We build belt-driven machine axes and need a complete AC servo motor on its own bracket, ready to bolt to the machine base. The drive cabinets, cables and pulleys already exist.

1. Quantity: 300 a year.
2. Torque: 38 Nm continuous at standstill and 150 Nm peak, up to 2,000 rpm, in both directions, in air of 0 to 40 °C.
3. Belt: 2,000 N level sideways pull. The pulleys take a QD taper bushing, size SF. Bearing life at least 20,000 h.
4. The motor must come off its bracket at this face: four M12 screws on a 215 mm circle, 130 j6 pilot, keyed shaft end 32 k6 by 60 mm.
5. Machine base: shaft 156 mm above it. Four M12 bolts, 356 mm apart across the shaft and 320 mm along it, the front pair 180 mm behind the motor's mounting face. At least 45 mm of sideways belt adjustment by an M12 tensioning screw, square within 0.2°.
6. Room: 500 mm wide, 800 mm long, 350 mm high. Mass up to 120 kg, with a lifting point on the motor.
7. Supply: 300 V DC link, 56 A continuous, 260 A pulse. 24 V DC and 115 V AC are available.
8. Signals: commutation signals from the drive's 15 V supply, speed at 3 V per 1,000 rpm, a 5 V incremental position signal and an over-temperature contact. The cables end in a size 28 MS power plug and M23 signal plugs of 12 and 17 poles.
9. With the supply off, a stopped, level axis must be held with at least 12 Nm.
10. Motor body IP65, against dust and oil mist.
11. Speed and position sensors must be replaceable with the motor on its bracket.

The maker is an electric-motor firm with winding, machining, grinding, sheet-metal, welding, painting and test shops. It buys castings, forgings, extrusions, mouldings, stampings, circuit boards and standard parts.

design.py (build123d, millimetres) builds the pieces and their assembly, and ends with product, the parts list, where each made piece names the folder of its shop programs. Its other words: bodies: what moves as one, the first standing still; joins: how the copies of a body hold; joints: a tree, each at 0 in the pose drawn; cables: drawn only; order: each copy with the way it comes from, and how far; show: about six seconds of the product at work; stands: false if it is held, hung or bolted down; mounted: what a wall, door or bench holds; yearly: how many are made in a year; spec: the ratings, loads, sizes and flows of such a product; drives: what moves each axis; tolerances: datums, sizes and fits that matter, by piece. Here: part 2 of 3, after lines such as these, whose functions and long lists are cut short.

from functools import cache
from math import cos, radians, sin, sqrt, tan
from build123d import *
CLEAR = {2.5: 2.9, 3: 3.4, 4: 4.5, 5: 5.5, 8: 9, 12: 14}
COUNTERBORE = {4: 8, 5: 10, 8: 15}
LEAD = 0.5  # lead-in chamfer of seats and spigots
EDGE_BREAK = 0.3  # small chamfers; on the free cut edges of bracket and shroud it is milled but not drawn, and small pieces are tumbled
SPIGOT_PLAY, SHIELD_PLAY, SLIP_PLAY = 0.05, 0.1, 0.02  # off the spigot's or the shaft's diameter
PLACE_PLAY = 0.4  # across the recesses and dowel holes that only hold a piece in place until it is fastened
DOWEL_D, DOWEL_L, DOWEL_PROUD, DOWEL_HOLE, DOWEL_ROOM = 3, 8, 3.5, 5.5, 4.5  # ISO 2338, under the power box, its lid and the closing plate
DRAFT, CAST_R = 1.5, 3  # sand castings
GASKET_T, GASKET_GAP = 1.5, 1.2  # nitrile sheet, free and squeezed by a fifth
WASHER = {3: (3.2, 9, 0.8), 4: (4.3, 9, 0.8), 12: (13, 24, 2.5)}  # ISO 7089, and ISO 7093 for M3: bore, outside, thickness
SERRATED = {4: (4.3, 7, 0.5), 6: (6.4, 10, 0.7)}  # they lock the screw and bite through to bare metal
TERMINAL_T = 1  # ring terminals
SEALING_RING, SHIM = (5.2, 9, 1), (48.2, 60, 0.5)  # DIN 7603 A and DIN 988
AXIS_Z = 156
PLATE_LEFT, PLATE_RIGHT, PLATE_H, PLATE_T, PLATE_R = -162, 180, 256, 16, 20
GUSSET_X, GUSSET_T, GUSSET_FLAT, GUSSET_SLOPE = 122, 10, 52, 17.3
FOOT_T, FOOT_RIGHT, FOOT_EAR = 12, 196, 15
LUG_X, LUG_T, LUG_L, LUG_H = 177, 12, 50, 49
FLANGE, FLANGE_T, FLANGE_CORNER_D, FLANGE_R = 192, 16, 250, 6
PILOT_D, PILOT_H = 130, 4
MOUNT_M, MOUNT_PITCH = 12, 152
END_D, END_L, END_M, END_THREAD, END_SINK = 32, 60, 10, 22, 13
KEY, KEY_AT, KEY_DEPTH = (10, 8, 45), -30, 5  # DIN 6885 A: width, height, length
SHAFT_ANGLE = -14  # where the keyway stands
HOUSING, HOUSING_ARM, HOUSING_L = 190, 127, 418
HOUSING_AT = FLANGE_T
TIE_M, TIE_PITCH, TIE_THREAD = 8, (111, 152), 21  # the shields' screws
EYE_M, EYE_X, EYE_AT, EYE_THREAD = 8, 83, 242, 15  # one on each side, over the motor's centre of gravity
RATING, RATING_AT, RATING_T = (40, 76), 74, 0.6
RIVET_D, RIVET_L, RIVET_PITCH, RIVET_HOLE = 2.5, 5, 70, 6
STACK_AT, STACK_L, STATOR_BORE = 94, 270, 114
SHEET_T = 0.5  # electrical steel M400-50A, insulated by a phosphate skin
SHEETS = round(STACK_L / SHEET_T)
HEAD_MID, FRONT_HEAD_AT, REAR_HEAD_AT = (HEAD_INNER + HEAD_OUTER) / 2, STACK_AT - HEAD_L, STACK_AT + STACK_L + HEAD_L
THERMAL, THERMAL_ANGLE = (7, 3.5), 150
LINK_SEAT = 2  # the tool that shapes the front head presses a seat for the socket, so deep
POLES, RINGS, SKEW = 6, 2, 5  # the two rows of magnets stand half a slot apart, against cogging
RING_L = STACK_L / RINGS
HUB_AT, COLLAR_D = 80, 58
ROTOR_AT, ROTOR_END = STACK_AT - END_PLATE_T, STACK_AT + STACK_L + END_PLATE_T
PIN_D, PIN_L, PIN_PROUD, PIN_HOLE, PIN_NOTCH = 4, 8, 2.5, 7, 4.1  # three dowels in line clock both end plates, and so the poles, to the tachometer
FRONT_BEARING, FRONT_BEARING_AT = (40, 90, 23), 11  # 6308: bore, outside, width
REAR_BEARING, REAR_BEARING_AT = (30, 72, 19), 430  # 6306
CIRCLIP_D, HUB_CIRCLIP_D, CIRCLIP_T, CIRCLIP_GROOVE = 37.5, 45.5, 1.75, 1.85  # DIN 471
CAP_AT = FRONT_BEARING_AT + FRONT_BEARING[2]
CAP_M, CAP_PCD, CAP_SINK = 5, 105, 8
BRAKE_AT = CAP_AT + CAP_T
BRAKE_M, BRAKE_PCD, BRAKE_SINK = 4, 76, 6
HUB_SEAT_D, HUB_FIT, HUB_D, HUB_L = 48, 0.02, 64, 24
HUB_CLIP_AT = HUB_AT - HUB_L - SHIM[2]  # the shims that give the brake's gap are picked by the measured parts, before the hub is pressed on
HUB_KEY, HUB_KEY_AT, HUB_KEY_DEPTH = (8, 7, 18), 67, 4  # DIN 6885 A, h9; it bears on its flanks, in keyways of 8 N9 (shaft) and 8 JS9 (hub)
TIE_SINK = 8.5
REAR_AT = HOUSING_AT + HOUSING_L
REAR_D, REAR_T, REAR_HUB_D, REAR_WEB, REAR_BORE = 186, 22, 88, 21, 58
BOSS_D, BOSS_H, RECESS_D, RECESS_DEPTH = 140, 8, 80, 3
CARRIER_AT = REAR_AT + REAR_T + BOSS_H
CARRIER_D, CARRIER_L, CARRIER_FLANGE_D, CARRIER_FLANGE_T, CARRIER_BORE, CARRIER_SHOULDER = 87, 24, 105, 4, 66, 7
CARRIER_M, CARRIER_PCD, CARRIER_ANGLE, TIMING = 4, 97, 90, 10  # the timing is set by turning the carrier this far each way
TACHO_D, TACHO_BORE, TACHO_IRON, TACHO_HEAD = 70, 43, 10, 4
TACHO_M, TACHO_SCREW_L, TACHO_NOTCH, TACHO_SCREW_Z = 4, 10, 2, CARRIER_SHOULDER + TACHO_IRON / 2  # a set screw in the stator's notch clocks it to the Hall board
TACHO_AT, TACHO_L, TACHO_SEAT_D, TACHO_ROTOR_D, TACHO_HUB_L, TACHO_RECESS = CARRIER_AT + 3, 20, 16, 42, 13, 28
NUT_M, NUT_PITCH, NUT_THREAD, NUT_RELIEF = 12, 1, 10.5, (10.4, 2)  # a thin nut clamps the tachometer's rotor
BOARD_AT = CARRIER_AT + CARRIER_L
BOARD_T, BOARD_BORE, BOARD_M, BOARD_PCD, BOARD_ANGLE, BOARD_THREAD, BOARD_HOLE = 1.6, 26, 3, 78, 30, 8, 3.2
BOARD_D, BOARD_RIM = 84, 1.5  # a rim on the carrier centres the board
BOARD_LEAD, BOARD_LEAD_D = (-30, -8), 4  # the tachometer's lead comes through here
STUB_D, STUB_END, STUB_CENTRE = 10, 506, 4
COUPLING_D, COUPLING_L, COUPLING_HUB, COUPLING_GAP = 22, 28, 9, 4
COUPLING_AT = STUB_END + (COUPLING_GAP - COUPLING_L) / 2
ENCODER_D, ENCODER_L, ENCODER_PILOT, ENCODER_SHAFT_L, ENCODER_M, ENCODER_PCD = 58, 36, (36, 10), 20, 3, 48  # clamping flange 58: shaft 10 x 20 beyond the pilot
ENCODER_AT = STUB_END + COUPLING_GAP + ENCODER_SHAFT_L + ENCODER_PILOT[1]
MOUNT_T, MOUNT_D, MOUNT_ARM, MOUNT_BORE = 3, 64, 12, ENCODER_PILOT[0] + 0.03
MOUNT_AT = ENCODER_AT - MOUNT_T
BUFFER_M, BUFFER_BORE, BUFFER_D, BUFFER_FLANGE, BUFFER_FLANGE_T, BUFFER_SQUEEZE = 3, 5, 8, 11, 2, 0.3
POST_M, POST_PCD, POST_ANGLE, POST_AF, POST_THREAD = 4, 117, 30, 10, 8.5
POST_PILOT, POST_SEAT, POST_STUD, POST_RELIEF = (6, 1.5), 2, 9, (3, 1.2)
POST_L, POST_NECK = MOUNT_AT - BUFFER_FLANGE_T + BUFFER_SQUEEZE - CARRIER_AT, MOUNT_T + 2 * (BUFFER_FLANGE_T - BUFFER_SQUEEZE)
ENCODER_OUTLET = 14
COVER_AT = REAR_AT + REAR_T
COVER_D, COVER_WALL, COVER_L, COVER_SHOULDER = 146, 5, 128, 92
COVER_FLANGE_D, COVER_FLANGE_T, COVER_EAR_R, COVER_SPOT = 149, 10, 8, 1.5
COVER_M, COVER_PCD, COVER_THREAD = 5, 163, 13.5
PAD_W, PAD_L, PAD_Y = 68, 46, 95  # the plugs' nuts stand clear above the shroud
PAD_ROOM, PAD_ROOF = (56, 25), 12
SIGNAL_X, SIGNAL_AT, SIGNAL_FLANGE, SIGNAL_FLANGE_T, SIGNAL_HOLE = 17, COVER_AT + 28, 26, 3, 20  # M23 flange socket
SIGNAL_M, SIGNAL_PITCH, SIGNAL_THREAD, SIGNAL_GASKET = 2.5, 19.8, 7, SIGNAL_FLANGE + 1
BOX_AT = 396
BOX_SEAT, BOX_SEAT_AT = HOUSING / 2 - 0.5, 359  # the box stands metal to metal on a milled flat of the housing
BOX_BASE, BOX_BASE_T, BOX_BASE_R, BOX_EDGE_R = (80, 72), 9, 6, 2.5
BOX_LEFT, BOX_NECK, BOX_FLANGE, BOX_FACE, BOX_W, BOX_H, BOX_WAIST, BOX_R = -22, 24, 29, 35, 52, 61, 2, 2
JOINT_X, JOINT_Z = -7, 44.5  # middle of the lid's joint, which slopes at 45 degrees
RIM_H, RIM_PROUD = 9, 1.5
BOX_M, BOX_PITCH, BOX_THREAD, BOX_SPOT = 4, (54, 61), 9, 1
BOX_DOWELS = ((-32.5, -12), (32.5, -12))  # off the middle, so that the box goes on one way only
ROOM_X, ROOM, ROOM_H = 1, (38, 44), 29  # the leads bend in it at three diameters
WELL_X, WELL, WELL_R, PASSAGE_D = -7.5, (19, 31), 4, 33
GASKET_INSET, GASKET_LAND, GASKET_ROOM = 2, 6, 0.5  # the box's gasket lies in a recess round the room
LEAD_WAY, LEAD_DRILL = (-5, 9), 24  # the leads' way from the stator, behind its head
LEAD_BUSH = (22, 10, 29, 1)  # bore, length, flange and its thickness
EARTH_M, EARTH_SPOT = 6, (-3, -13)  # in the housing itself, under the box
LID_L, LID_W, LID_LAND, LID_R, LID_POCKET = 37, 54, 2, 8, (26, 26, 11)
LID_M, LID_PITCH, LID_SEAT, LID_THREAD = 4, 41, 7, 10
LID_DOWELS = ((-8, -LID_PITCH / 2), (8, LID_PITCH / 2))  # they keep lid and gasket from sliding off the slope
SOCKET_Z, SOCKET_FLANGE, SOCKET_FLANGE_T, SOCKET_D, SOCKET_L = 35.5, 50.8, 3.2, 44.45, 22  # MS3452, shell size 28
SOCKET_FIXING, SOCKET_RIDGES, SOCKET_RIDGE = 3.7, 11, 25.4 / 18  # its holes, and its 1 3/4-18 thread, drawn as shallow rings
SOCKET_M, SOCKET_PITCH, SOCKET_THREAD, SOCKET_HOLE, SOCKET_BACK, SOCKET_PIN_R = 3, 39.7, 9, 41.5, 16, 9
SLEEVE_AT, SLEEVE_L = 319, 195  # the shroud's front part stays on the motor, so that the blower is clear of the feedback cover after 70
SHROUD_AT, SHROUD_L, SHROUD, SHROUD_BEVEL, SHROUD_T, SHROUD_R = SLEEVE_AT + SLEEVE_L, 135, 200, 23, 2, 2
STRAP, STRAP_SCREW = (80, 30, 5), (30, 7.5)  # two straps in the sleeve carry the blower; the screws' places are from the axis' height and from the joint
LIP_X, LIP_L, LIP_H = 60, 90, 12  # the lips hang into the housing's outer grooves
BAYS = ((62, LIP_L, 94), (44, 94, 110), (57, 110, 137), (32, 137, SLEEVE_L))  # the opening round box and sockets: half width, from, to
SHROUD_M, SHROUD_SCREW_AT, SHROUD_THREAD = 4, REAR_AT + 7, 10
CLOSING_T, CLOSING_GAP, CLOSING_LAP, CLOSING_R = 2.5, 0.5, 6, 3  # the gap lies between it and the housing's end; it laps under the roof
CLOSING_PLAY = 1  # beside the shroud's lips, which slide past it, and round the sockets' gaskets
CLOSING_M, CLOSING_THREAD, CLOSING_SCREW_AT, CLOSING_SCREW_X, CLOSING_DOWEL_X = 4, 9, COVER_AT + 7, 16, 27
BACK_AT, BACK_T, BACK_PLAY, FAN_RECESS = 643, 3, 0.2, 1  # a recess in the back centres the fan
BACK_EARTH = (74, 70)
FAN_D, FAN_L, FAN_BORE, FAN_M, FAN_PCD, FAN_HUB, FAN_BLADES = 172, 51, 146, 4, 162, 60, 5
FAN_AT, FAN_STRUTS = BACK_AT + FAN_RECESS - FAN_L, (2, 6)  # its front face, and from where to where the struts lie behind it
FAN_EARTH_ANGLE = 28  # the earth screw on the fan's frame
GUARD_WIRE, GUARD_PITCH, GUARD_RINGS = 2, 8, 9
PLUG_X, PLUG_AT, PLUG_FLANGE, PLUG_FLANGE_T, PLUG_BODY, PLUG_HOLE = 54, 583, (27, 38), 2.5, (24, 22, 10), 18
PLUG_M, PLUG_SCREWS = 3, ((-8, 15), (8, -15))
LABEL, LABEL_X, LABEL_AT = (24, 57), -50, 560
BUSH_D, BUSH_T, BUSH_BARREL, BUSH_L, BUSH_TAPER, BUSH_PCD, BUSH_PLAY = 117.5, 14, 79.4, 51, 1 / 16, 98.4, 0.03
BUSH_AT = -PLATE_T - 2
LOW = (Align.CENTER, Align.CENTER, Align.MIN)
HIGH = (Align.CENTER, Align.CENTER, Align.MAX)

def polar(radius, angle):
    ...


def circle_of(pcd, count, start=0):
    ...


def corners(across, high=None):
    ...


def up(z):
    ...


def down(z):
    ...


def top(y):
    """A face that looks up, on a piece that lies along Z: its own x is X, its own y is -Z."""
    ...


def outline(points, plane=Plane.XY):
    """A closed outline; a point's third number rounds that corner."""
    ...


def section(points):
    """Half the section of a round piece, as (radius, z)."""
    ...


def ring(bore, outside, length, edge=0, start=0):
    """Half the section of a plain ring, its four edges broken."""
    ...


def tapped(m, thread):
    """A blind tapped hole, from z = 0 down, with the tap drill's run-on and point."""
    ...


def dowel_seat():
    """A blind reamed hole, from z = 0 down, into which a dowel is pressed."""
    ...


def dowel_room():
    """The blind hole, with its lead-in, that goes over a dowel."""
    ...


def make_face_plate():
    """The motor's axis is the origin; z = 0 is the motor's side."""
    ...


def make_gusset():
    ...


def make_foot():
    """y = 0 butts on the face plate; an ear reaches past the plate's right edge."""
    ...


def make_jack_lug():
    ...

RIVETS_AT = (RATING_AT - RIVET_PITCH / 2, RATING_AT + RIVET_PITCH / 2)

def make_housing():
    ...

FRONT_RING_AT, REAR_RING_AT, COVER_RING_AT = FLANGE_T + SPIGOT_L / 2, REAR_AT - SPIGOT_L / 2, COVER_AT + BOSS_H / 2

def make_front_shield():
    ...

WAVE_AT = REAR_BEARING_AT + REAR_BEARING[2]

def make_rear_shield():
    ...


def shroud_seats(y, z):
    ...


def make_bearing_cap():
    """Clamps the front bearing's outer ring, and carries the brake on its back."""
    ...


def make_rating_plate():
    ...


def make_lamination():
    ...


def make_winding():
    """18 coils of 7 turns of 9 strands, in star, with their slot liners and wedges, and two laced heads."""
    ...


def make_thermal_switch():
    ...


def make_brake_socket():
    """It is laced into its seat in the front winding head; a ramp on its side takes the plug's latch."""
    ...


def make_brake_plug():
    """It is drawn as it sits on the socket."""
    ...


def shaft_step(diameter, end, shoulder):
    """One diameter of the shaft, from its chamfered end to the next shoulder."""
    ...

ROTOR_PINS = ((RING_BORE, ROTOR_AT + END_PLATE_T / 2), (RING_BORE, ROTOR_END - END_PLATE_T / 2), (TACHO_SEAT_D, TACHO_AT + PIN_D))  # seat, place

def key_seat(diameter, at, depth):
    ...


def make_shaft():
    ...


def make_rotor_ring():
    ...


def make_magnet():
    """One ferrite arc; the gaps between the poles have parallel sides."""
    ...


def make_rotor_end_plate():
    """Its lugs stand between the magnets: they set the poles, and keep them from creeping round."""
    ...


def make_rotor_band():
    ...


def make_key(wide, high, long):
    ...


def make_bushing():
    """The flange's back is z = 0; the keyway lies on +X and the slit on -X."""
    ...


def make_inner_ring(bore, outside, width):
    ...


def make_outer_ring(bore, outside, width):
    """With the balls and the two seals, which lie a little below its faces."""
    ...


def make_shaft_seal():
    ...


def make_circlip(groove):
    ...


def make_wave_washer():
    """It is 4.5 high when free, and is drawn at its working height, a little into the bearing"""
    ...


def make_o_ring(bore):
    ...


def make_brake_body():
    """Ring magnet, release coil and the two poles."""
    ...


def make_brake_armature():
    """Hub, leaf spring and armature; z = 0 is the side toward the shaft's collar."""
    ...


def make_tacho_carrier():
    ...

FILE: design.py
def make_tacho_stator():
    """Nine slots, three phases; a notch in its back marks the first."""
    with BuildPart() as stator:
        revolve(ring(TACHO_BORE, TACHO_D - 0.05, TACHO_IRON, LEAD), Axis.Z)
        with PolarLocations(TACHO_BORE / 2, 9):
            Box(4, 2, TACHO_IRON, align=LOW, mode=Mode.SUBTRACT)
        with Locations((TACHO_D / 2, 0)):
            Box(2 * TACHO_NOTCH, TACHO_M + 0.1, TACHO_IRON, align=LOW, mode=Mode.SUBTRACT)
        inner, outer = TACHO_BORE / 2 + 3, CARRIER_BORE / 2 - 1
        for root, tip in ((0, -TACHO_HEAD), (TACHO_IRON, TACHO_IRON + TACHO_HEAD)):
            revolve(section([(inner, root), (outer, root), (outer, tip, 1.5), (inner, tip, 1.5)]), Axis.Z)
    return stator.part


def make_tacho_rotor():
    """A six-pole magnet ring on a hub, notched between two poles; its end face switches the Hall sensors."""
    with BuildPart() as rotor:
        revolve(ring(TACHO_SEAT_D, TACHO_ROTOR_D, TACHO_L, 1), Axis.Z)
        with Locations(up(TACHO_HUB_L)):
            Cylinder(TACHO_RECESS / 2, TACHO_L, align=LOW, mode=Mode.SUBTRACT)
        Box(TACHO_SEAT_D / 2 + PIN_PROUD + 0.5, PIN_NOTCH, 2 * PIN_D, align=(Align.MIN, Align.CENTER, Align.MIN), mode=Mode.SUBTRACT)
    return rotor.part


def make_hall_board():
    with BuildPart() as board:
        with BuildSketch():
            Circle(BOARD_D / 2)
            Circle(BOARD_BORE / 2, mode=Mode.SUBTRACT)
            with Locations(*circle_of(BOARD_PCD, 3, BOARD_ANGLE)):
                Circle(BOARD_HOLE / 2, mode=Mode.SUBTRACT)
            with Locations(BOARD_LEAD):
                Circle(BOARD_LEAD_D / 2, mode=Mode.SUBTRACT)
        extrude(amount=BOARD_T)
    return board.part


POST_PILOT_R, POST_TOP = (POST_PILOT[0] - SLIP_PLAY) / 2, POST_L + POST_NECK
POST_FOOT = [(POST_M / 2 - LEAD, -POST_STUD), (POST_M / 2, LEAD - POST_STUD), (POST_M / 2, -POST_PILOT[1]), (POST_PILOT_R - 0.3, -POST_PILOT[1]), (POST_PILOT_R, 0.3 - POST_PILOT[1]), (POST_PILOT_R, 0)]
POST_HEAD = [(BUFFER_BORE / 2 - 0.3, POST_TOP), (BUFFER_BORE / 2, POST_TOP - 0.3), (BUFFER_BORE / 2, POST_L)]


def make_post():
    """Stud and pilot below; above, a neck for the rubber bush, whose length sets the squeeze."""
    with BuildPart() as post:
        extrude(hex_socket(POST_AF, 0), POST_L)
        revolve(section([(0, -POST_STUD), *POST_FOOT, *POST_HEAD[::-1], (0, POST_TOP)]), Axis.Z)
        revolve(ring(POST_RELIEF[0], POST_M + 1, POST_RELIEF[1], start=-POST_PILOT[1] - POST_RELIEF[1]), Axis.Z, mode=Mode.SUBTRACT)
        with Locations(up(POST_TOP)):
            add(tapped(BUFFER_M, POST_THREAD), mode=Mode.SUBTRACT)
    return post.part


def make_buffer():
    """A flanged bush, a little tight on the post and in the plate, which takes one from each side; z = 0 is the plate's face."""
    bore, waist, rim, low = BUFFER_BORE / 2 - 0.1, BUFFER_D / 2 + 0.1, BUFFER_FLANGE / 2, 0.1 - MOUNT_T / 2
    with BuildPart() as buffer:
        revolve(section([(bore, low), (waist, low, 0.3), (waist, 0), (rim, 0), (rim, BUFFER_FLANGE_T, 0.5), (bore, BUFFER_FLANGE_T)]), Axis.Z)
    return buffer.part


def make_encoder_plate():
    with BuildPart() as plate:
        with BuildSketch() as star:
            Circle(MOUNT_D / 2)
            with PolarLocations(POST_PCD / 4, 3, POST_ANGLE):
                SlotCenterToCenter(POST_PCD / 2, MOUNT_ARM)
            fillet(star.vertices().filter_by(lambda v: abs(Vector(v).length - MOUNT_D / 2) < 0.01 and v.X < MOUNT_D / 2 - 0.01), 8)
            Circle(MOUNT_BORE / 2, mode=Mode.SUBTRACT)
            with Locations(*circle_of(POST_PCD, 3, POST_ANGLE)):
                Circle(BUFFER_D / 2, mode=Mode.SUBTRACT)
            with Locations(*circle_of(ENCODER_PCD, 3, POST_ANGLE)):
                Circle(CLEAR[ENCODER_M] / 2, mode=Mode.SUBTRACT)
        extrude(amount=MOUNT_T)
    return plate.part


def make_encoder_case():
    pilot, deep, bore = ENCODER_PILOT[0] / 2, ENCODER_PILOT[1], STUB_D / 2 + 0.05
    with BuildPart() as case:
        revolve(section([(bore, -deep), (pilot - LEAD, -deep), (pilot, LEAD - deep), (pilot, 0), (ENCODER_D / 2, 0), (ENCODER_D / 2, ENCODER_L, 3), (0, ENCODER_L), (0, deep), (bore, deep)]), Axis.Z)
        with Locations(top(ENCODER_D / 2 - 2)), Locations((0, -ENCODER_OUTLET)):
            Cylinder(5, 6, align=LOW)
        with Locations(down(0)), Locations(*circle_of(ENCODER_PCD, 3, -POST_ANGLE)):
            Hole(ENCODER_M / 2, 7)
    return case.part


def make_encoder_shaft():
    end = -ENCODER_PILOT[1] - ENCODER_SHAFT_L
    with BuildPart() as shaft:
        revolve(section([(0, end), *shaft_step(STUB_D, end, ENCODER_PILOT[1] - 0.05), (0, ENCODER_PILOT[1] - 0.05)]), Axis.Z)
    return shaft.part


def make_coupling():
    """Two clamp hubs and a bellows."""
    bore, rim, far = STUB_D / 2, COUPLING_D / 2, COUPLING_L - COUPLING_HUB
    folds = [(rim - 0.5 if k % 2 else rim - 3, COUPLING_HUB + k * (far - COUPLING_HUB) / 8) for k in range(9)]
    with BuildPart() as coupling:
        revolve(section([(bore + LEAD, 0), (rim, 0), (rim, COUPLING_HUB), *folds, (rim, far), (rim, COUPLING_L), (bore + LEAD, COUPLING_L), (bore, COUPLING_L - LEAD), (bore, far),
                         (bore + 2, far), (bore + 2, COUPLING_HUB), (bore, COUPLING_HUB), (bore, LEAD)]), Axis.Z)
    return coupling.part


def cover_flange():
    """Four ears for its screws, and two tapped ones, in which two of these screws jack it off its O-ring."""
    with BuildSketch() as flange:
        Circle(COVER_FLANGE_D / 2)
        for count, start in ((4, 45), (2, 0)):
            with PolarLocations(COVER_PCD / 2 - 5, count, start):
                SlotCenterToCenter(10, 2 * COVER_EAR_R)
        fillet(flange.vertices().filter_by(lambda v: abs(Vector(v).length - COVER_FLANGE_D / 2) < 0.01 and abs(v.Y) > 1), CAST_R)
    return flange.sketch


def cover_outside(stock=0):
    """A cup whose end slopes at 45 degrees, to lead the blower's air round it; a pad on top takes the signal sockets."""
    rim, slope = COVER_D / 2, COVER_L - COVER_SHOULDER
    with BuildPart() as cup:
        extrude(Pos(0, 0, -stock) * cover_flange(), COVER_FLANGE_T + stock, taper=DRAFT)
        revolve(section([(0, 1), (rim + 1, 1), (rim + 1, COVER_FLANGE_T), (rim, COVER_FLANGE_T + 5), (COVER_NECK, COVER_SHOULDER, 10), (COVER_NECK - slope, COVER_L, 10), (0, COVER_L)]), Axis.Z)
        with BuildSketch(up(-stock)):
            with Locations((0, PAD_Y + 3)):
                RectangleRounded(PAD_W, 45, CAST_R, align=(Align.CENTER, Align.MAX))
        extrude(amount=PAD_L + stock, taper=DRAFT)
    return cup.part


COVER_NECK = COVER_D / 2 - (COVER_SHOULDER - COVER_FLANGE_T) * tan(radians(DRAFT))
COVER_KNEE, COVER_FLOOR = COVER_SHOULDER - COVER_WALL * tan(radians(22.5)), COVER_L - COVER_WALL
COVER_ROOM = [(COVER_D / 2 - COVER_WALL + 0.3, -3), (COVER_NECK - COVER_WALL, COVER_KNEE, 6), (COVER_NECK - COVER_WALL - (COVER_FLOOR - COVER_KNEE), COVER_FLOOR, 6), (0, COVER_FLOOR)]
COVER_BORE = [(BOSS_D / 2 + 0.55, 0), (BOSS_D / 2, 1.5), (BOSS_D / 2, BOSS_H + 1), (COVER_D / 2 - COVER_WALL - 1, BOSS_H + 1)]


def pad_room():
    """The cored hollow under the signal sockets."""
    with BuildPart() as room:
        with Locations(top(PAD_Y - PAD_ROOF)), Locations((0, COVER_AT - SIGNAL_AT)):
            Box(*PAD_ROOM, PAD_Y / 2, align=HIGH)
        fillet(room.edges(), CAST_R)
    return room.part


CLOSING_SCREWS, CLOSING_DOWELS = ([(side * x, COVER_AT - CLOSING_SCREW_AT) for side in (1, -1)] for x in (CLOSING_SCREW_X, CLOSING_DOWEL_X))  # on the pad


def make_feedback_cover():
    with BuildPart() as cover:
        add(cover_outside())
        revolve(section([(0, COVER_ROOM[0][1]), *COVER_ROOM]), Axis.Z, mode=Mode.SUBTRACT)
        add(pad_room(), mode=Mode.SUBTRACT)
        revolve(section([(0, 0), *COVER_BORE, (0, BOSS_H + 1)]), Axis.Z, mode=Mode.SUBTRACT)
        with Locations(up(COVER_FLANGE_T)), Locations(*circle_of(COVER_PCD, 4, 45)):
            CounterBoreHole(CLEAR[COVER_M] / 2, COUNTERBORE[COVER_M] / 2, COVER_SPOT)
        with Locations(*circle_of(COVER_PCD, 2)):
            Hole(COVER_M / 2)
        with Locations(top(PAD_Y)):
            Box(PAD_W + 2, 3 * PAD_L, 10, align=LOW, mode=Mode.SUBTRACT)
            with Locations((SIGNAL_X, COVER_AT - SIGNAL_AT), (-SIGNAL_X, COVER_AT - SIGNAL_AT)):
                Hole(SIGNAL_HOLE / 2, PAD_ROOF + 1)
                with Locations(*corners(SIGNAL_PITCH)):
                    add(tapped(SIGNAL_M, SIGNAL_THREAD), mode=Mode.SUBTRACT)
            with Locations(*CLOSING_SCREWS):
                add(tapped(CLOSING_M, CLOSING_THREAD), mode=Mode.SUBTRACT)
            with Locations(*CLOSING_DOWELS):
                add(dowel_seat(), mode=Mode.SUBTRACT)
    return cover.part


def make_flange_gasket(flange, bore, pitch, m):
    with BuildPart() as gasket:
        with BuildSketch():
            RectangleRounded(flange, flange, m)
            Circle(bore / 2, mode=Mode.SUBTRACT)
            with Locations(*corners(pitch)):
                Circle(CLEAR[m] / 2, mode=Mode.SUBTRACT)
        extrude(amount=GASKET_T)
    return gasket.part


def make_signal_gasket():
    return make_flange_gasket(SIGNAL_GASKET, SIGNAL_HOLE, SIGNAL_PITCH, SIGNAL_M)


def make_signal_socket(outer=9, inner=3):
    """M23, with its pins on two circles."""
    with BuildPart() as socket:
        with BuildSketch():
            RectangleRounded(SIGNAL_FLANGE, SIGNAL_FLANGE, 3)
            with Locations(*corners(SIGNAL_PITCH)):
                Circle(CLEAR[SIGNAL_M] / 2, mode=Mode.SUBTRACT)
        extrude(amount=SIGNAL_FLANGE_T)
        revolve(section([(0, -6), (9.3, -6), (9.8, -5.5), (9.8, 1), (11.5, 1), (11.5, 17.5), (11, 18), (9.8, 18), (9.8, 7), (0, 7)]), Axis.Z)
        with Locations(up(7)):
            with Locations(*circle_of(13, outer), *circle_of(6, inner)):
                Cylinder(0.5, 7, align=LOW)
            with Locations((0, 9.5)):  # key
                Box(2, 2, 10, align=LOW)
    return socket.part


def make_encoder_socket():
    """17 poles, so that neither signal plug fits the other's socket."""
    return make_signal_socket(11, 6)


# ================================================================ power box
JOINT = Plane((JOINT_X, 0, JOINT_Z), x_dir=(1, 0, 1), z_dir=(-1, 0, 1))
SOCKET_SEAT = Plane((BOX_FACE, 0, SOCKET_Z), x_dir=(0, 1, 0), z_dir=(1, 0, 0))


def box_body(stock=0):
    """The casting's outside; the stock lies on the underside, the lid's joint and the socket's seat."""
    rise = JOINT_Z - JOINT_X
    with BuildPart() as box:
        with BuildSketch(up(-stock)):
            RectangleRounded(*BOX_BASE, BOX_BASE_R)
        extrude(amount=BOX_BASE_T + stock)
        fillet(box.edges().group_by(Axis.Z)[-1], BOX_EDGE_R)
        for left, right, wide, high in ((BOX_LEFT, BOX_NECK, BOX_W, BOX_H), (BOX_NECK - 3, BOX_FLANGE + 3, BOX_W - 2 * BOX_WAIST, BOX_H - BOX_WAIST), (BOX_FLANGE, BOX_FACE + stock, BOX_W, BOX_H)):
            extrude(outline([(left, -wide / 2, BOX_R), (right, -wide / 2, *[BOX_R][:right < BOX_FACE]), (right, wide / 2, *[BOX_R][:right < BOX_FACE]), (left, wide / 2, BOX_R)], up(1)), high - 1)
        # the rim along the joint
        extrude(outline([(BOX_LEFT + BOX_R, BOX_LEFT + BOX_R + rise - RIM_H), (BOX_H - rise + RIM_H, BOX_H), (BOX_LEFT + BOX_R, BOX_H)], Plane.XZ), BOX_W / 2 + RIM_PROUD, both=True)
        with Locations(JOINT.offset(stock)):
            Box(2 * BOX_H, 2 * BOX_W, BOX_H, align=LOW, mode=Mode.SUBTRACT)
    return box.part


def round_room(wider):
    """The outline of the box's lower room, or a line so far outside it."""
    with BuildSketch() as line:
        with Locations((ROOM_X, 0)):
            RectangleRounded(ROOM[0] + 2 * wider, ROOM[1] + 2 * wider, WELL_R + wider)
    return line.sketch


def box_well():
    """The lower room, which is open to the housing, and the upright well from it to the lid."""
    with BuildPart() as well:
        extrude(round_room(0), ROOM_H, both=True)
        fillet(well.edges().group_by(Axis.Z)[-1], 0.8)
        with BuildSketch():
            with Locations((WELL_X, 0)):
                RectangleRounded(*WELL, WELL_R)
        extrude(amount=2 * BOX_H)
    return well.part


GASKET_RECESS = GASKET_INSET + GASKET_LAND + GASKET_ROOM


def box_passage():
    """The level room behind the socket."""
    back = WELL_X + WELL[0] / 2 - WELL_R - BOX_FACE
    with BuildPart() as passage:
        revolve(outline([(0, back), (PASSAGE_D / 2 - 2, back), (PASSAGE_D / 2, back + 6), (PASSAGE_D / 2, -15), (SOCKET_HOLE / 2, -11), (SOCKET_HOLE / 2, BOX_H), (0, BOX_H)],
                        Plane(SOCKET_SEAT.origin, x_dir=(0, 0, 1), z_dir=(0, 1, 0))), Axis(SOCKET_SEAT.origin, (1, 0, 0)))
    return passage.part


def make_power_box():
    with BuildPart() as box:
        add(box_body())
        add(box_well(), mode=Mode.SUBTRACT)
        add(box_passage(), mode=Mode.SUBTRACT)
        extrude(round_room(GASKET_RECESS), GASKET_GAP, mode=Mode.SUBTRACT)
        with Locations(up(BOX_BASE_T - BOX_SPOT)), Locations(*corners(*BOX_PITCH)):
            Cylinder(CLEAR[BOX_M] / 2, BOX_BASE_T, align=HIGH, mode=Mode.SUBTRACT)
            Cylinder(COUNTERBORE[BOX_M] / 2, 2 * BOX_SPOT, align=LOW, mode=Mode.SUBTRACT)
        with Locations(SOCKET_SEAT), Locations(*corners(SOCKET_PITCH)):
            add(tapped(SOCKET_M, SOCKET_THREAD), mode=Mode.SUBTRACT)
        with Locations(JOINT), GridLocations(0, LID_PITCH, 1, 2):
            add(tapped(LID_M, LID_THREAD), mode=Mode.SUBTRACT)
        with Locations(JOINT), Locations(*LID_DOWELS):
            add(dowel_seat(), mode=Mode.SUBTRACT)
        with Locations(*BOX_DOWELS), Locations(down(0)):
            add(dowel_room(), mode=Mode.SUBTRACT)
    return box.part


def lid_body(stock=0):
    """The corner that the joint cuts off the box; z = 0 is the joint."""
    half = LID_L / 2
    with BuildPart() as lid:
        extrude(outline([(-half, -stock), (half, -stock), (half, LID_LAND), (0, LID_LAND + half, LID_R), (-half, LID_LAND)], Plane.XZ), LID_W / 2, both=True)
        fillet(lid.edges().filter_by(Plane.XZ).filter_by(lambda e: e.center().Z > LID_LAND + 1), 1.5)
    return lid.part


def lid_pocket():
    half, wide, high = LID_POCKET[0] / 2, LID_POCKET[1], LID_POCKET[2]
    with BuildPart() as pocket:
        extrude(outline([(-half, -2), (half, -2), (half, 1, 2), (0, high + 3, 6), (-half, 1, 2)], Plane.XZ), wide / 2, both=True)
    return pocket.part


def make_box_lid():
    with BuildPart() as lid:
        add(lid_body())
        add(lid_pocket(), mode=Mode.SUBTRACT)
        with Locations(up(LID_SEAT)), GridLocations(0, LID_PITCH, 1, 2):
            Hole(CLEAR[LID_M] / 2)
            Cylinder(COUNTERBORE[LID_M] / 2, LID_L, align=LOW, mode=Mode.SUBTRACT)
        with Locations(*LID_DOWELS), Locations(down(0)):
            add(dowel_room(), mode=Mode.SUBTRACT)
    return lid.part


def make_lead_bush():
    """Keeps the leads off the edges of the housing's hole; the box's wall traps its flange, inside the gasket."""
    bore, shank, long, rim, thick = LEAD_BUSH[0] / 2, LEAD_DRILL / 2 - 0.05, LEAD_BUSH[1], LEAD_BUSH[2] / 2, LEAD_BUSH[3]
    with BuildPart() as bush:
        revolve(section([(bore, -long, 0.4), (shank, -long, 0.4), (shank, 0), (rim, 0), (rim, thick), (bore, thick, 0.8)]), Axis.Z)
    return bush.part


def make_box_gasket():
    with BuildPart() as gasket:
        with BuildSketch():
            add(round_room(GASKET_INSET + GASKET_LAND))
            add(round_room(GASKET_INSET), mode=Mode.SUBTRACT)
        extrude(amount=GASKET_T)
    return gasket.part


def make_lid_gasket():
    with BuildPart() as gasket:
        with BuildSketch():
            RectangleRounded(LID_L, LID_W - 1, 2)
            RectangleRounded(LID_POCKET[0] + 1, WELL[1], WELL_R, mode=Mode.SUBTRACT)
            with GridLocations(0, LID_PITCH, 1, 2):
                Circle(CLEAR[LID_M] / 2, mode=Mode.SUBTRACT)
            with Locations(*LID_DOWELS):
                Circle((DOWEL_D + PLACE_PLAY) / 2, mode=Mode.SUBTRACT)
        extrude(amount=GASKET_T)
    return gasket.part


def make_socket_gasket():
    return make_flange_gasket(SOCKET_FLANGE, SOCKET_HOLE, SOCKET_PITCH, SOCKET_M)


def make_power_socket():
    """Four power pins and four small ones; they are crimped to their leads, and click in from behind through a grommet."""
    rim, back, mouth, grommet = SOCKET_D / 2, SOCKET_HOLE / 2 - 0.5, SOCKET_D / 2 - 2.2, PASSAGE_D / 2 - 1
    ridges = [(rim - 0.15 * (k % 2), SOCKET_L - 0.8 - k * SOCKET_RIDGE / 2) for k in range(2 * SOCKET_RIDGES, -1, -1)]
    with BuildPart() as socket:
        with BuildSketch():
            RectangleRounded(SOCKET_FLANGE, SOCKET_FLANGE, 5)
            with Locations(*corners(SOCKET_PITCH)):
                Circle(SOCKET_FIXING / 2, mode=Mode.SUBTRACT)
        extrude(amount=SOCKET_FLANGE_T)
        revolve(section([(0, -SOCKET_BACK), (grommet, -SOCKET_BACK), (grommet, -9), (back - LEAD, -9), (back, LEAD - 9), (back, 1), (rim, 1), *ridges,
                         (rim - 0.8, SOCKET_L), (mouth, SOCKET_L), (mouth, 6), (0, 6)]), Axis.Z)
        with Locations(*circle_of(2 * SOCKET_PIN_R, 4)):
            Cylinder(1.8, 19, align=LOW)
        with Locations(*circle_of(2 * SOCKET_PIN_R + 6, 4, 45)):
            Cylinder(0.8, 17, align=LOW)
        with Locations((0, mouth, 6)):  # key
            Box(3, 3, SOCKET_L - 7, align=LOW)
    return socket.part


def make_ring_lug(m, wire):
    """Its barrel is bent up beside the screw's head."""
    with BuildPart() as lug:
        with BuildSketch():
            Circle(m)
            Rectangle(m + 1 + wire / 2, wire, align=(Align.MAX, Align.CENTER))
            Circle(m / 2 + 0.15, mode=Mode.SUBTRACT)
        extrude(amount=TERMINAL_T)
        with Locations((-m - 0.2 - wire / 2, 0)):
            Cylinder(wire / 2, 5, align=LOW)
    return lug.part


# ================================================================ blower
def octagon(inset, plane=Plane.XY):
    """The shroud's outside, or a line so far inside it."""
    a = SHROUD / 2 - inset
    b = SHROUD / 2 - SHROUD_BEVEL - inset * tan(radians(22.5))
    return outline([(x, y, SHROUD_R + SHROUD_T - inset) for x, y in ((a, b), (b, a), (-b, a), (-a, b), (-a, -b), (-b, -a), (b, -a), (a, -b))], plane)


def side_seats(reach, y, z):
    """One seat on the left and one on the right, both facing outwards."""
    return [Rot(0, 0, -side * 90) * top(reach).location * Pos(-side * y, -z) for side in (1, -1)]


def shroud_half():
    with BuildPart() as half:
        with BuildSketch():
            add(octagon(0))
            add(octagon(SHROUD_T), mode=Mode.SUBTRACT)
            Rectangle(2 * SHROUD, SHROUD, align=(Align.CENTER, Align.MAX), mode=Mode.SUBTRACT)
        extrude(amount=SHROUD_L)
        with Locations(*side_seats(SHROUD / 2, *STRAP_SCREW)):
            Hole(CLEAR[SHROUD_M] / 2, SHROUD_T)
    return half.part

def make_shroud_bottom():
    return shroud_half()


def make_shroud_top():
    with BuildPart() as hood:
        add(shroud_half())
        with BuildSketch(top(SHROUD / 2)):
            with Locations((PLUG_X, SHROUD_AT - PLUG_AT)):
                Circle(PLUG_HOLE / 2)
                with Locations(*PLUG_SCREWS):
                    Circle(CLEAR[PLUG_M] / 2)
        extrude(amount=-SHROUD_T, mode=Mode.SUBTRACT)
    return hood.part


def sleeve_half(side):
    """The left (1) or right (-1) half; the roof between them is open from end to end, so that the cover's sockets can leave rearwards."""
    roof, bend = SHROUD / 2, SHROUD_R + SHROUD_T
    with BuildPart() as sleeve:
        with BuildSketch():
            add(octagon(0))
            add(octagon(SHROUD_T), mode=Mode.SUBTRACT)
            with Locations((-side * SHROUD, 0)):
                Rectangle(2 * SHROUD, 2 * SHROUD, mode=Mode.SUBTRACT)
        extrude(amount=SLEEVE_L)
        with Locations(*shroud_seats(roof, SHROUD_SCREW_AT - SLEEVE_AT)):
            Hole(CLEAR[SHROUD_M] / 2, SHROUD_T)
        with BuildSketch(top(roof)):
            for half, start, end in ((LIP_X, 0, LIP_L), *BAYS):
                with Locations((0, -(start + end) / 2)):
                    Rectangle(2 * half, end - start)
        extrude(amount=-SHROUD_T, mode=Mode.SUBTRACT)
        lip = [(LIP_X + 1, roof), (LIP_X - bend, roof, bend), (LIP_X - bend, roof - LIP_H), (LIP_X - SHROUD_R, roof - LIP_H), (LIP_X - SHROUD_R, roof - SHROUD_T, SHROUD_R), (LIP_X + 1, roof - SHROUD_T)]
        extrude(outline([(side * x, *rest) for x, *rest in lip]), LIP_L, dir=(0, 0, 1))
    return sleeve.part


def make_sleeve_left():
    return sleeve_half(1)


def make_sleeve_right():
    return sleeve_half(-1)


def make_sleeve_strap():
    """Half of it stands out of the sleeve, for the blower to slip over; z = 0 is its outer face, and -y the rear."""
    with BuildPart() as strap:
        Box(*STRAP, align=HIGH)
        chamfer(strap.edges().filter_by(Axis.X).group_by(Axis.Z)[-1].sort_by(Axis.Y)[0], 1)
        with Locations(*[(side * STRAP_SCREW[0], -STRAP_SCREW[1]) for side in (1, -1)]):
            Hole(SHROUD_M / 2)
    return strap.part


def make_closing_plate():
    """y = 0 is the cover's joint, and +y the front; its tapered tail leads the shroud's lips past it."""
    slot, _, slot_end = BAYS[-1]
    wide, front = LIP_X - SHROUD_R - SHROUD_T - CLOSING_PLAY, REAR_T - CLOSING_GAP
    half = [(wide, front), (wide, -CLOSING_LAP), (slot + CLOSING_LAP, COVER_AT - SLEEVE_AT - slot_end - CLOSING_LAP)]
    window = SIGNAL_GASKET + 2 * CLOSING_PLAY
    with BuildPart() as plate:
        with BuildSketch():
            add(outline([(side * x, y, CLOSING_R) for side in (-1, 1) for x, y in half[::-side]]))
            with Locations((0, COVER_AT - SIGNAL_AT)):
                RectangleRounded(2 * SIGNAL_X + window, window, CLOSING_R, mode=Mode.SUBTRACT)
            with Locations(*CLOSING_SCREWS):
                Circle(CLEAR[CLOSING_M] / 2, mode=Mode.SUBTRACT)
            with Locations(*CLOSING_DOWELS):
                Circle((DOWEL_D + PLACE_PLAY) / 2, mode=Mode.SUBTRACT)
        extrude(amount=CLOSING_T)
    return plate.part


FAN_SEAT_R = (FAN_D + PLACE_PLAY) / 2


def make_shroud_back():
    with BuildPart() as back:
        with BuildSketch():
            add(octagon(SHROUD_T + BACK_PLAY))
            Circle(FAN_BORE / 2, mode=Mode.SUBTRACT)
            with Locations(*circle_of(FAN_PCD, 4), BACK_EARTH):
                Circle(CLEAR[FAN_M] / 2, mode=Mode.SUBTRACT)
        extrude(amount=BACK_T)
        revolve(section([(0, 0), (FAN_SEAT_R + EDGE_BREAK, 0), (FAN_SEAT_R, EDGE_BREAK), (FAN_SEAT_R, FAN_RECESS), (0, FAN_RECESS)]), Axis.Z, mode=Mode.SUBTRACT)
    return back.part


def make_blower_plate():
    with BuildPart() as plate:
        with BuildSketch():
            RectangleRounded(*LABEL, 1)
        extrude(amount=RATING_T)
    return plate.part


FAN_EARTH_SPOT = polar(FAN_PCD / 2, FAN_EARTH_ANGLE)


def make_fan_frame():
    """Venturi ring, four struts and the motor's stator."""
    bore, rim, (near, far) = FAN_BORE / 2, FAN_D / 2, FAN_STRUTS
    with BuildPart() as frame:
        revolve(section([(bore, 0), (rim, 0), (rim, 7), (bore + 2.5, 7), (bore + 2.5, FAN_L - 7), (rim, FAN_L - 7), (rim, FAN_L), (bore, FAN_L)]), Axis.Z)
        revolve(section([(0, near), (FAN_HUB / 2, near), (FAN_HUB / 2, far), (FAN_HUB / 2 - 4, far), (FAN_HUB / 2 - 4, FAN_L - 10), (0, FAN_L - 10)]), Axis.Z)
        with Locations(up(near)), PolarLocations((FAN_HUB + FAN_BORE) / 4, 4, 45):
            Box(bore - FAN_HUB / 2 + 3, 7, far - near, align=LOW)
        with Locations(up(FAN_L), down(0)), Locations(*circle_of(FAN_PCD, 4)):
            Hole(FAN_M / 2, 8)
        with Locations(FAN_EARTH_SPOT):
            Hole(FAN_M / 2, 8)
    return frame.part


def make_fan_impeller():
    hub, tip = FAN_HUB / 2, FAN_BORE / 2 - 1.5
    with BuildPart() as blade:
        for radius, chord, angle in ((hub - 3, 38, 52), (50, 52, 38), (tip + 1, 64, 30)):
            with BuildSketch(Plane.YZ.offset(radius)):
                with Locations((0, FAN_L / 2 + 2)):
                    Rectangle(chord, 1.5, rotation=angle)
        loft()
        Cylinder(tip, FAN_L, align=LOW, mode=Mode.INTERSECT)
    with BuildPart() as impeller:
        revolve(section([(0, 7), (hub, 7), (hub, FAN_L - 5, 4), (0, FAN_L - 5)]), Axis.Z)
        with PolarLocations(0, FAN_BLADES):
            add(blade.part)
        Cylinder(hub - 3.95, FAN_L - 9.95, align=LOW, mode=Mode.SUBTRACT)
    return impeller.part


def make_fan_guard():
    """Its rings lie under the spokes, in the opening, where the outermost centres it."""
    outermost = (FAN_BORE - PLACE_PLAY - GUARD_WIRE) / 2
    with BuildPart() as guard:
        with BuildSketch():
            with PolarLocations(FAN_PCD / 4, 4):
                Rectangle(FAN_PCD / 2, GUARD_WIRE + 1)
            with Locations(*circle_of(FAN_PCD, 4)):
                Circle(4.5)
                Circle(CLEAR[FAN_M] / 2, mode=Mode.SUBTRACT)
        extrude(amount=GUARD_WIRE)
        with Locations(up(-0.7)):
            for k in range(GUARD_RINGS):
                Torus(outermost - k * GUARD_PITCH, GUARD_WIRE / 2, rotation=(0, 0, 45))
    return guard.part


def plug_flange():
    with BuildSketch() as flange:
        RectangleRounded(*PLUG_FLANGE, 2)
        with Locations(*PLUG_SCREWS):
            Circle(CLEAR[PLUG_M] / 2, mode=Mode.SUBTRACT)
    return flange.sketch


def make_plug_gasket():
    with BuildPart() as gasket:
        extrude(plug_flange(), GASKET_T)
        Hole(PLUG_HOLE / 2)
    return gasket.part


def make_plug_body():
    with BuildPart() as body:
        extrude(plug_flange(), PLUG_FLANGE_T)
        with BuildSketch():
            RectangleRounded(*PLUG_BODY[:2], 2)
        extrude(amount=PLUG_BODY[2])
        Cylinder(PLUG_HOLE / 2 - 0.3, 7, align=HIGH)
    return body.part


def make_plug_insert():
    """Three pins and a longer earth blade; they and their insulating plate are drawn as one"""
    with BuildPart() as insert:
        with BuildSketch():
            RectangleRounded(PLUG_BODY[0] + 1, PLUG_BODY[1], 2)
        extrude(amount=2)
        with Locations((7, 0), (-7, 0), (0, -6)):
            Cylinder(1, 13, align=LOW)
        with Locations((0, 6)):
            Box(4.5, 1, 15, align=LOW)
    return insert.part


# ================================================================ fasteners
def shank(m, length):
    return [(0, -length), (m / 2 - min(0.12 * m, 0.6), -length), (m / 2, min(0.12 * m, 0.6) - length), (m / 2, 0)]


def hex_socket(across, z):
    with BuildSketch(up(z)) as socket:
        RegularPolygon(across / 2, 6, major_radius=False)
    return socket.sketch


@cache
def make_cap_screw(m, length):
    """ISO 4762."""
    head, key = {2.5: (4.5, 2), 3: (5.5, 2.5), 4: (7, 3), 5: (8.5, 4), 6: (10, 5), 8: (13, 6), 12: (18, 10)}[m]
    with BuildPart() as screw:
        revolve(section([*shank(m, length), (head / 2, 0), (head / 2, 0.9 * m), (0.45 * head, m), (0, m)]), Axis.Z)
        extrude(hex_socket(key, m), -0.55 * m, mode=Mode.SUBTRACT)
    return screw.part


@cache
def make_button_screw(m, length):
    """ISO 7380."""
    head, high, key = {3: (5.7, 1.65, 2), 4: (7.6, 2.2, 2.5), 5: (9.5, 2.75, 3)}[m]
    with BuildPart() as screw:
        revolve(section([*shank(m, length), (head / 2, 0), (head / 2, 0.15 * high), (0.45 * head, 0.4 * high), (0.2 * head, high), (0, high)]), Axis.Z)
        extrude(hex_socket(key, high), -0.6 * high, mode=Mode.SUBTRACT)
    return screw.part


def make_set_screw(m, length):
    """ISO 4026."""
    with BuildPart() as screw:
        revolve(section([*shank(m, length), (0, 0)]), Axis.Z)
        extrude(hex_socket(m / 2, 0), -0.65 * m, mode=Mode.SUBTRACT)
    return screw.part


def make_washer(bore, outside, thickness):
    with BuildPart() as washer:
        revolve(ring(bore, outside, thickness), Axis.Z)
    return washer.part


def make_dowel(diameter, length):
    """ISO 2338."""
    with BuildPart() as dowel:
        Cylinder(diameter / 2, length, align=LOW)
        chamfer(dowel.edges().filter_by(GeomType.CIRCLE), diameter / 10)
    return dowel.part


def make_nut(m):
    """ISO 4032, and the thin ISO 4035 for M12."""
    across, high = {3: (5.5, 2.4), 4: (7, 3.2), 12: (18, 6)}[m]
    with BuildPart() as nut:
        extrude(hex_socket(across, 0), high)
        Hole(m / 2)
    return nut.part


def make_rivet():
    with BuildPart() as rivet:
        revolve(section([(0, -RIVET_L), (RIVET_D / 2 - 0.3, -RIVET_L), (RIVET_D / 2 + 0.02, 0.6 - RIVET_L), (RIVET_D / 2 + 0.02, 0), (2.3, 0), (2.3, 1.5, 1.4), (0, 1.5)]), Axis.Z)
    return rivet.part


def make_eye_bolt():
    """DIN 580 M8: ring 36 by 20 on a collar of 20."""
    with BuildPart() as eye:
        revolve(section([*shank(EYE_M, 13), (10, 0), (10, 3), (6, 7.5), (0, 7.5)]), Axis.Z)
        with Locations((0, 0, 18)):
            Torus(14, 4, rotation=(90, 0, 0))
    return eye.part


# ================================================================ assembly
MOTOR = Plane((0, PLATE_T, AXIS_Z), x_dir=(-1, 0, 0), z_dir=(0, 1, 0)).location
ROTOR = MOTOR * Rot(0, 0, SHAFT_ANGLE)
BOX = Pos(0, PLATE_T + BOX_AT, AXIS_Z + BOX_SEAT)
FLIP = Rot(180, 0, 0)
SQUEEZE = Pos(0, 0, (GASKET_GAP - GASKET_T) / 2)
ON_GASKET = Pos(0, 0, GASKET_GAP)


def at(z, x=0, y=0):
    return MOTOR * Pos(x, y, z)


def on_top(x, y, z):
    return MOTOR * top(y).location * Pos(x, -z)


def skew(k):
    return Rot(0, 0, (k - (RINGS - 1) / 2) * SKEW)


SIGNAL_SEATS = [on_top(side * SIGNAL_X, PAD_Y, SIGNAL_AT) for side in (1, -1)]
CLOSING_SEAT = on_top(0, PAD_Y, COVER_AT)
PLUG_SEAT = on_top(PLUG_X, SHROUD / 2, PLUG_AT)
BLOWER_SEATS = [MOTOR * seat for side in (1, -1) for seat in side_seats(SHROUD / 2, side * STRAP_SCREW[0], SHROUD_AT + STRAP_SCREW[1])]
BRAKE_LINK = at(FRONT_HEAD_AT + LINK_SEAT, 0, HEAD_MID) * Rot(0, 180, 0)
# each earth terminal lies on a serrated washer
MOTOR_EARTH = BOX * Pos(*EARTH_SPOT, SERRATED[EARTH_M][2])
SHROUD_EARTH = at(BACK_AT - SERRATED[FAN_M][2], *BACK_EARTH) * FLIP * Rot(0, 0, 45)
FAN_EARTH = at(FAN_AT - SERRATED[FAN_M][2], *FAN_EARTH_SPOT) * FLIP * Rot(0, 0, 90 - FAN_EARTH_ANGLE)

if __name__ == "__main__":
    gusset, lamination, magnet, rotor_ring, end_plate = make_gusset(), make_lamination(), make_magnet(), make_rotor_ring(), make_rotor_end_plate()
    post, buffer, rivet, signal_gasket, earth_washer = make_post(), make_buffer(), make_rivet(), make_signal_gasket(), make_washer(*SERRATED[EARTH_M])
    housing_ring, mount_washer, carrier_washer, plug_nut = make_o_ring(165), make_washer(*WASHER[MOUNT_M]), make_washer(*WASHER[CARRIER_M]), make_nut(PLUG_M)
    rotor_pin, sealing_ring, shim, lock_washer, guard = make_dowel(PIN_D, PIN_L), make_washer(*SEALING_RING), make_washer(*SHIM), make_washer(*SERRATED[BOX_M]), make_fan_guard()
    buffer_washer, dowel, eye_bolt, strap = make_washer(*WASHER[BUFFER_M]), make_dowel(DOWEL_D, DOWEL_L), make_eye_bolt(), make_sleeve_strap()
    assembly = Compound(children=[
        Location((0, PLATE_T, AXIS_Z), (90, 0, 0)) * make_face_plate(),  # Face plate-1
        Location((0, PLATE_T, 0)) * make_foot(),  # Foot-1
        *[Pos(x, PLATE_T, FOOT_T) * Plane.YZ.location * gusset for x in (-GUSSET_X - GUSSET_T, GUSSET_X)],  # Gusset
        Pos(LUG_X, PLATE_T, FOOT_T) * Plane.YZ.location * make_jack_lug(),  # Jack lug-1
        *[at(FLANGE_T, *p) * mount_washer for p in corners(MOUNT_PITCH)],  # Mounting washer
        *[at(FLANGE_T + WASHER[MOUNT_M][2], *p) * make_cap_screw(MOUNT_M, 35) for p in corners(MOUNT_PITCH)],  # Mounting screw

        at(HOUSING_AT) * make_housing(),  # Housing-1
        *[at(STACK_AT + k * SHEET_T) * lamination for k in range(SHEETS)],  # Lamination
        at(STACK_AT) * make_winding(),  # Winding-1
        at(REAR_HEAD_AT, *polar(HEAD_MID, THERMAL_ANGLE)) * make_thermal_switch(),  # Thermal switch-1
        BRAKE_LINK * make_brake_socket(),  # Brake socket-1
        BRAKE_LINK * make_brake_plug(),  # Brake plug-1
        BOX * Pos(*LEAD_WAY) * make_lead_bush(),  # Lead bush-1
        on_top(0, HOUSING / 2, RATING_AT) * make_rating_plate(),  # Rating plate-1
        *[on_top(0, HOUSING / 2 + RATING_T, z) * rivet for z in RIVETS_AT],  # Rivet
        *[on_top(side * EYE_X, HOUSING_ARM / 2, EYE_AT) * eye_bolt for side in (1, -1)],  # Eye bolt

        at(0) * make_front_shield(),  # Front shield-1
        *[at(TIE_SINK, *p) * FLIP * make_cap_screw(TIE_M, 25) for p in corners(*TIE_PITCH)],  # Front screw
        *[at(z) * housing_ring for z in (FRONT_RING_AT, REAR_RING_AT)],  # Housing O-ring
        at(0) * make_shaft_seal(),  # Shaft seal-1
        at(FRONT_BEARING_AT) * make_outer_ring(*FRONT_BEARING),  # Front bearing outer ring-1
        at(CAP_AT) * make_bearing_cap(),  # Bearing cap-1
        *[at(CAP_SINK - PILOT_H, *p) * FLIP * sealing_ring for p in circle_of(CAP_PCD, 4)],  # Sealing ring
        *[at(CAP_SINK - PILOT_H - SEALING_RING[2], *p) * FLIP * make_cap_screw(CAP_M, 40) for p in circle_of(CAP_PCD, 4)],  # Cap screw
        at(BRAKE_AT) * make_brake_body(),  # Brake body-1
        *[at(CAP_AT + BRAKE_SINK, *p) * FLIP * make_cap_screw(BRAKE_M, 10) for p in circle_of(BRAKE_PCD, 4, 45)],  # Brake screw

        ROTOR * make_shaft(),  # Shaft-1
        *[ROTOR * key_seat(diameter, z, PIN_L - PIN_PROUD).location * rotor_pin for diameter, z in ROTOR_PINS],  # Rotor pin
        *[ROTOR * Pos(0, 0, STACK_AT + k * RING_L) * rotor_ring for k in range(RINGS)],  # Rotor ring
        *[ROTOR * Pos(0, 0, STACK_AT + k * RING_L) * skew(k) * Rot(0, 0, n * 360 / POLES) * magnet for k in range(RINGS) for n in range(POLES)],  # Magnet
        ROTOR * Pos(0, 0, ROTOR_AT) * skew(0) * end_plate,  # Rotor end plate-1
        ROTOR * Pos(0, 0, ROTOR_END) * skew(RINGS - 1) * FLIP * end_plate,  # Rotor end plate-2
        ROTOR * Pos(0, 0, ROTOR_AT) * make_rotor_band(),  # Rotor band-1
        ROTOR * key_seat(HUB_SEAT_D, HUB_KEY_AT, HUB_KEY_DEPTH).location * make_key(*HUB_KEY),  # Brake key-1
        ROTOR * Pos(0, 0, HUB_AT) * make_brake_armature(),  # Brake armature-1
        *[ROTOR * Pos(0, 0, z) * shim for z in (HUB_AT, HUB_CLIP_AT)],  # Brake shim
        ROTOR * Pos(0, 0, HUB_CLIP_AT - CIRCLIP_T) * make_circlip(HUB_CIRCLIP_D),  # Brake circlip-1
        ROTOR * Pos(0, 0, FRONT_BEARING_AT) * make_inner_ring(*FRONT_BEARING),  # Front bearing inner ring-1
        ROTOR * Pos(0, 0, FRONT_BEARING_AT - CIRCLIP_T) * make_circlip(CIRCLIP_D),  # Circlip-1
        ROTOR * Pos(0, 0, REAR_BEARING_AT) * make_inner_ring(*REAR_BEARING),  # Rear bearing inner ring-1
        ROTOR * key_seat(END_D, KEY_AT, KEY_DEPTH).location * make_key(*KEY),  # Shaft key-1
        ROTOR * Pos(0, 0, BUSH_AT) * make_bushing(),  # Taper bushing-1
        ROTOR * key_seat(END_D, BUSH_AT - BUSH_T / 2, KEY_DEPTH).offset(KEY[1] + 20).location * make_set_screw(8, 20),  # Set screw-1

        at(REAR_BEARING_AT) * make_outer_ring(*REAR_BEARING),  # Rear bearing outer ring-1
        at(WAVE_AT) * make_wave_washer(),  # Wave washer-1
        at(REAR_AT) * make_rear_shield(),  # Rear shield-1
        *[at(REAR_AT + REAR_T, *p) * make_cap_screw(TIE_M, 40) for p in corners(*TIE_PITCH)],  # Rear screw

        at(CARRIER_AT) * make_tacho_carrier(),  # Tacho carrier-1
        *[at(CARRIER_AT + CARRIER_FLANGE_T, *p) * carrier_washer for p in circle_of(CARRIER_PCD, 3, CARRIER_ANGLE)],  # Carrier washer
        *[at(CARRIER_AT + CARRIER_FLANGE_T + WASHER[CARRIER_M][2], *p) * make_cap_screw(CARRIER_M, 12) for p in circle_of(CARRIER_PCD, 3, CARRIER_ANGLE)],  # Carrier screw
        at(CARRIER_AT + CARRIER_SHOULDER) * make_tacho_stator(),  # Tacho stator-1
        ROTOR * Pos(0, 0, TACHO_AT) * make_tacho_rotor(),  # Tacho rotor-1
        ROTOR * Pos(0, 0, TACHO_AT + TACHO_HUB_L) * make_washer(*WASHER[NUT_M]),  # Tacho washer-1
        ROTOR * Pos(0, 0, TACHO_AT + TACHO_HUB_L + WASHER[NUT_M][2]) * make_nut(NUT_M),  # Tacho nut-1
        at(CARRIER_AT) * key_seat(TACHO_D, TACHO_SCREW_Z, TACHO_NOTCH).offset(TACHO_SCREW_L).location * make_set_screw(TACHO_M, TACHO_SCREW_L),  # Tacho screw-1
        at(BOARD_AT) * make_hall_board(),  # Hall board-1
        *[at(BOARD_AT + BOARD_T, *p) * make_cap_screw(BOARD_M, 8) for p in circle_of(BOARD_PCD, 3, BOARD_ANGLE)],  # Board screw
        *[at(CARRIER_AT, *p) * post for p in circle_of(POST_PCD, 3, POST_ANGLE)],  # Post
        *[at(z, *p) * side * buffer for z, side in ((MOUNT_AT, FLIP), (ENCODER_AT, Rot())) for p in circle_of(POST_PCD, 3, POST_ANGLE)],  # Buffer
        at(MOUNT_AT) * make_encoder_plate(),  # Encoder plate-1
        *[at(CARRIER_AT + POST_TOP, *p) * buffer_washer for p in circle_of(POST_PCD, 3, POST_ANGLE)],  # Buffer washer
        *[at(CARRIER_AT + POST_TOP + WASHER[BUFFER_M][2], *p) * make_cap_screw(BUFFER_M, 8) for p in circle_of(POST_PCD, 3, POST_ANGLE)],  # Buffer screw
        at(ENCODER_AT) * make_encoder_case(),  # Encoder case-1
        ROTOR * Pos(0, 0, ENCODER_AT) * make_encoder_shaft(),  # Encoder shaft-1
        *[at(MOUNT_AT, *p) * FLIP * make_cap_screw(ENCODER_M, 8) for p in circle_of(ENCODER_PCD, 3, POST_ANGLE)],  # Encoder screw
        ROTOR * Pos(0, 0, COUPLING_AT) * make_coupling(),  # Coupling-1
        at(COVER_RING_AT) * make_o_ring(135),  # Cover O-ring-1
        at(COVER_AT) * make_feedback_cover(),  # Feedback cover-1
        *[at(COVER_AT + COVER_FLANGE_T - COVER_SPOT, *p) * make_cap_screw(COVER_M, 20) for p in circle_of(COVER_PCD, 4, 45)],  # Cover screw
        *[CLOSING_SEAT * Pos(*p, DOWEL_PROUD - DOWEL_L) * dowel for p in CLOSING_DOWELS],  # Closing dowel
        CLOSING_SEAT * make_closing_plate(),  # Closing plate-1
        *[CLOSING_SEAT * Pos(*p, CLOSING_T) * make_button_screw(CLOSING_M, 10) for p in CLOSING_SCREWS],  # Closing screw
        *[seat * SQUEEZE * signal_gasket for seat in SIGNAL_SEATS],  # Signal gasket
        SIGNAL_SEATS[0] * ON_GASKET * make_encoder_socket(),  # Encoder socket-1
        SIGNAL_SEATS[1] * ON_GASKET * make_signal_socket(),  # Signal socket-1
        *[seat * ON_GASKET * Pos(*p, SIGNAL_FLANGE_T) * make_cap_screw(SIGNAL_M, 10) for seat in SIGNAL_SEATS for p in corners(SIGNAL_PITCH)],  # Signal screw

        *[BOX * seat.location * Pos(*p, DOWEL_PROUD - DOWEL_L) * dowel for seat, spots in ((Plane.XY, BOX_DOWELS), (JOINT, LID_DOWELS)) for p in spots],  # Box dowel
        BOX * SQUEEZE * make_box_gasket(),  # Box gasket-1
        BOX * make_power_box(),  # Power box-1
        *[BOX * Pos(*p, BOX_BASE_T - BOX_SPOT) * lock_washer for p in corners(*BOX_PITCH)],  # Box washer
        *[BOX * Pos(*p, BOX_BASE_T - BOX_SPOT + SERRATED[BOX_M][2]) * make_cap_screw(BOX_M, 16) for p in corners(*BOX_PITCH)],  # Box screw
        MOTOR_EARTH * make_ring_lug(EARTH_M, 4.5),  # Motor earth lug-1
        *[MOTOR_EARTH * Pos(0, 0, z) * earth_washer for z in (-SERRATED[EARTH_M][2], TERMINAL_T)],  # Motor earth washer
        MOTOR_EARTH * Pos(0, 0, TERMINAL_T + SERRATED[EARTH_M][2]) * make_cap_screw(EARTH_M, 12),  # Motor earth screw-1
        BOX * SOCKET_SEAT.location * SQUEEZE * make_socket_gasket(),  # Socket gasket-1
        BOX * SOCKET_SEAT.location * ON_GASKET * make_power_socket(),  # Power socket-1
        *[BOX * SOCKET_SEAT.location * ON_GASKET * Pos(*p, SOCKET_FLANGE_T) * make_button_screw(SOCKET_M, 12) for p in corners(SOCKET_PITCH)],  # Socket screw
        BOX * JOINT.location * SQUEEZE * make_lid_gasket(),  # Lid gasket-1
        BOX * JOINT.location * ON_GASKET * make_box_lid(),  # Box lid-1
        *[BOX * JOINT.location * ON_GASKET * Pos(0, side * LID_PITCH / 2, LID_SEAT) * make_cap_screw(LID_M, 16) for side in (1, -1)],  # Lid screw

        at(SLEEVE_AT) * make_sleeve_left(),  # Sleeve left-1
        at(SLEEVE_AT) * make_sleeve_right(),  # Sleeve right-1
        *[MOTOR * seat * strap for seat in side_seats(SHROUD / 2 - SHROUD_T, 0, SHROUD_AT)],  # Sleeve strap
        *[seat * lock_washer for seat in BLOWER_SEATS],  # Blower washer
        *[seat * Pos(0, 0, SERRATED[SHROUD_M][2]) * make_button_screw(SHROUD_M, 10) for seat in BLOWER_SEATS],  # Blower screw
        at(SHROUD_AT) * make_shroud_top(),  # Shroud top-1
        at(SHROUD_AT) * Rot(0, 0, 180) * make_shroud_bottom(),  # Shroud bottom-1
        at(BACK_AT) * make_shroud_back(),  # Shroud back-1
        *[MOTOR * seat * make_button_screw(SHROUD_M, 10) for seat in shroud_seats(SHROUD / 2, SHROUD_SCREW_AT)],  # Shroud screw
        at(FAN_AT) * make_fan_frame(),  # Fan frame-1
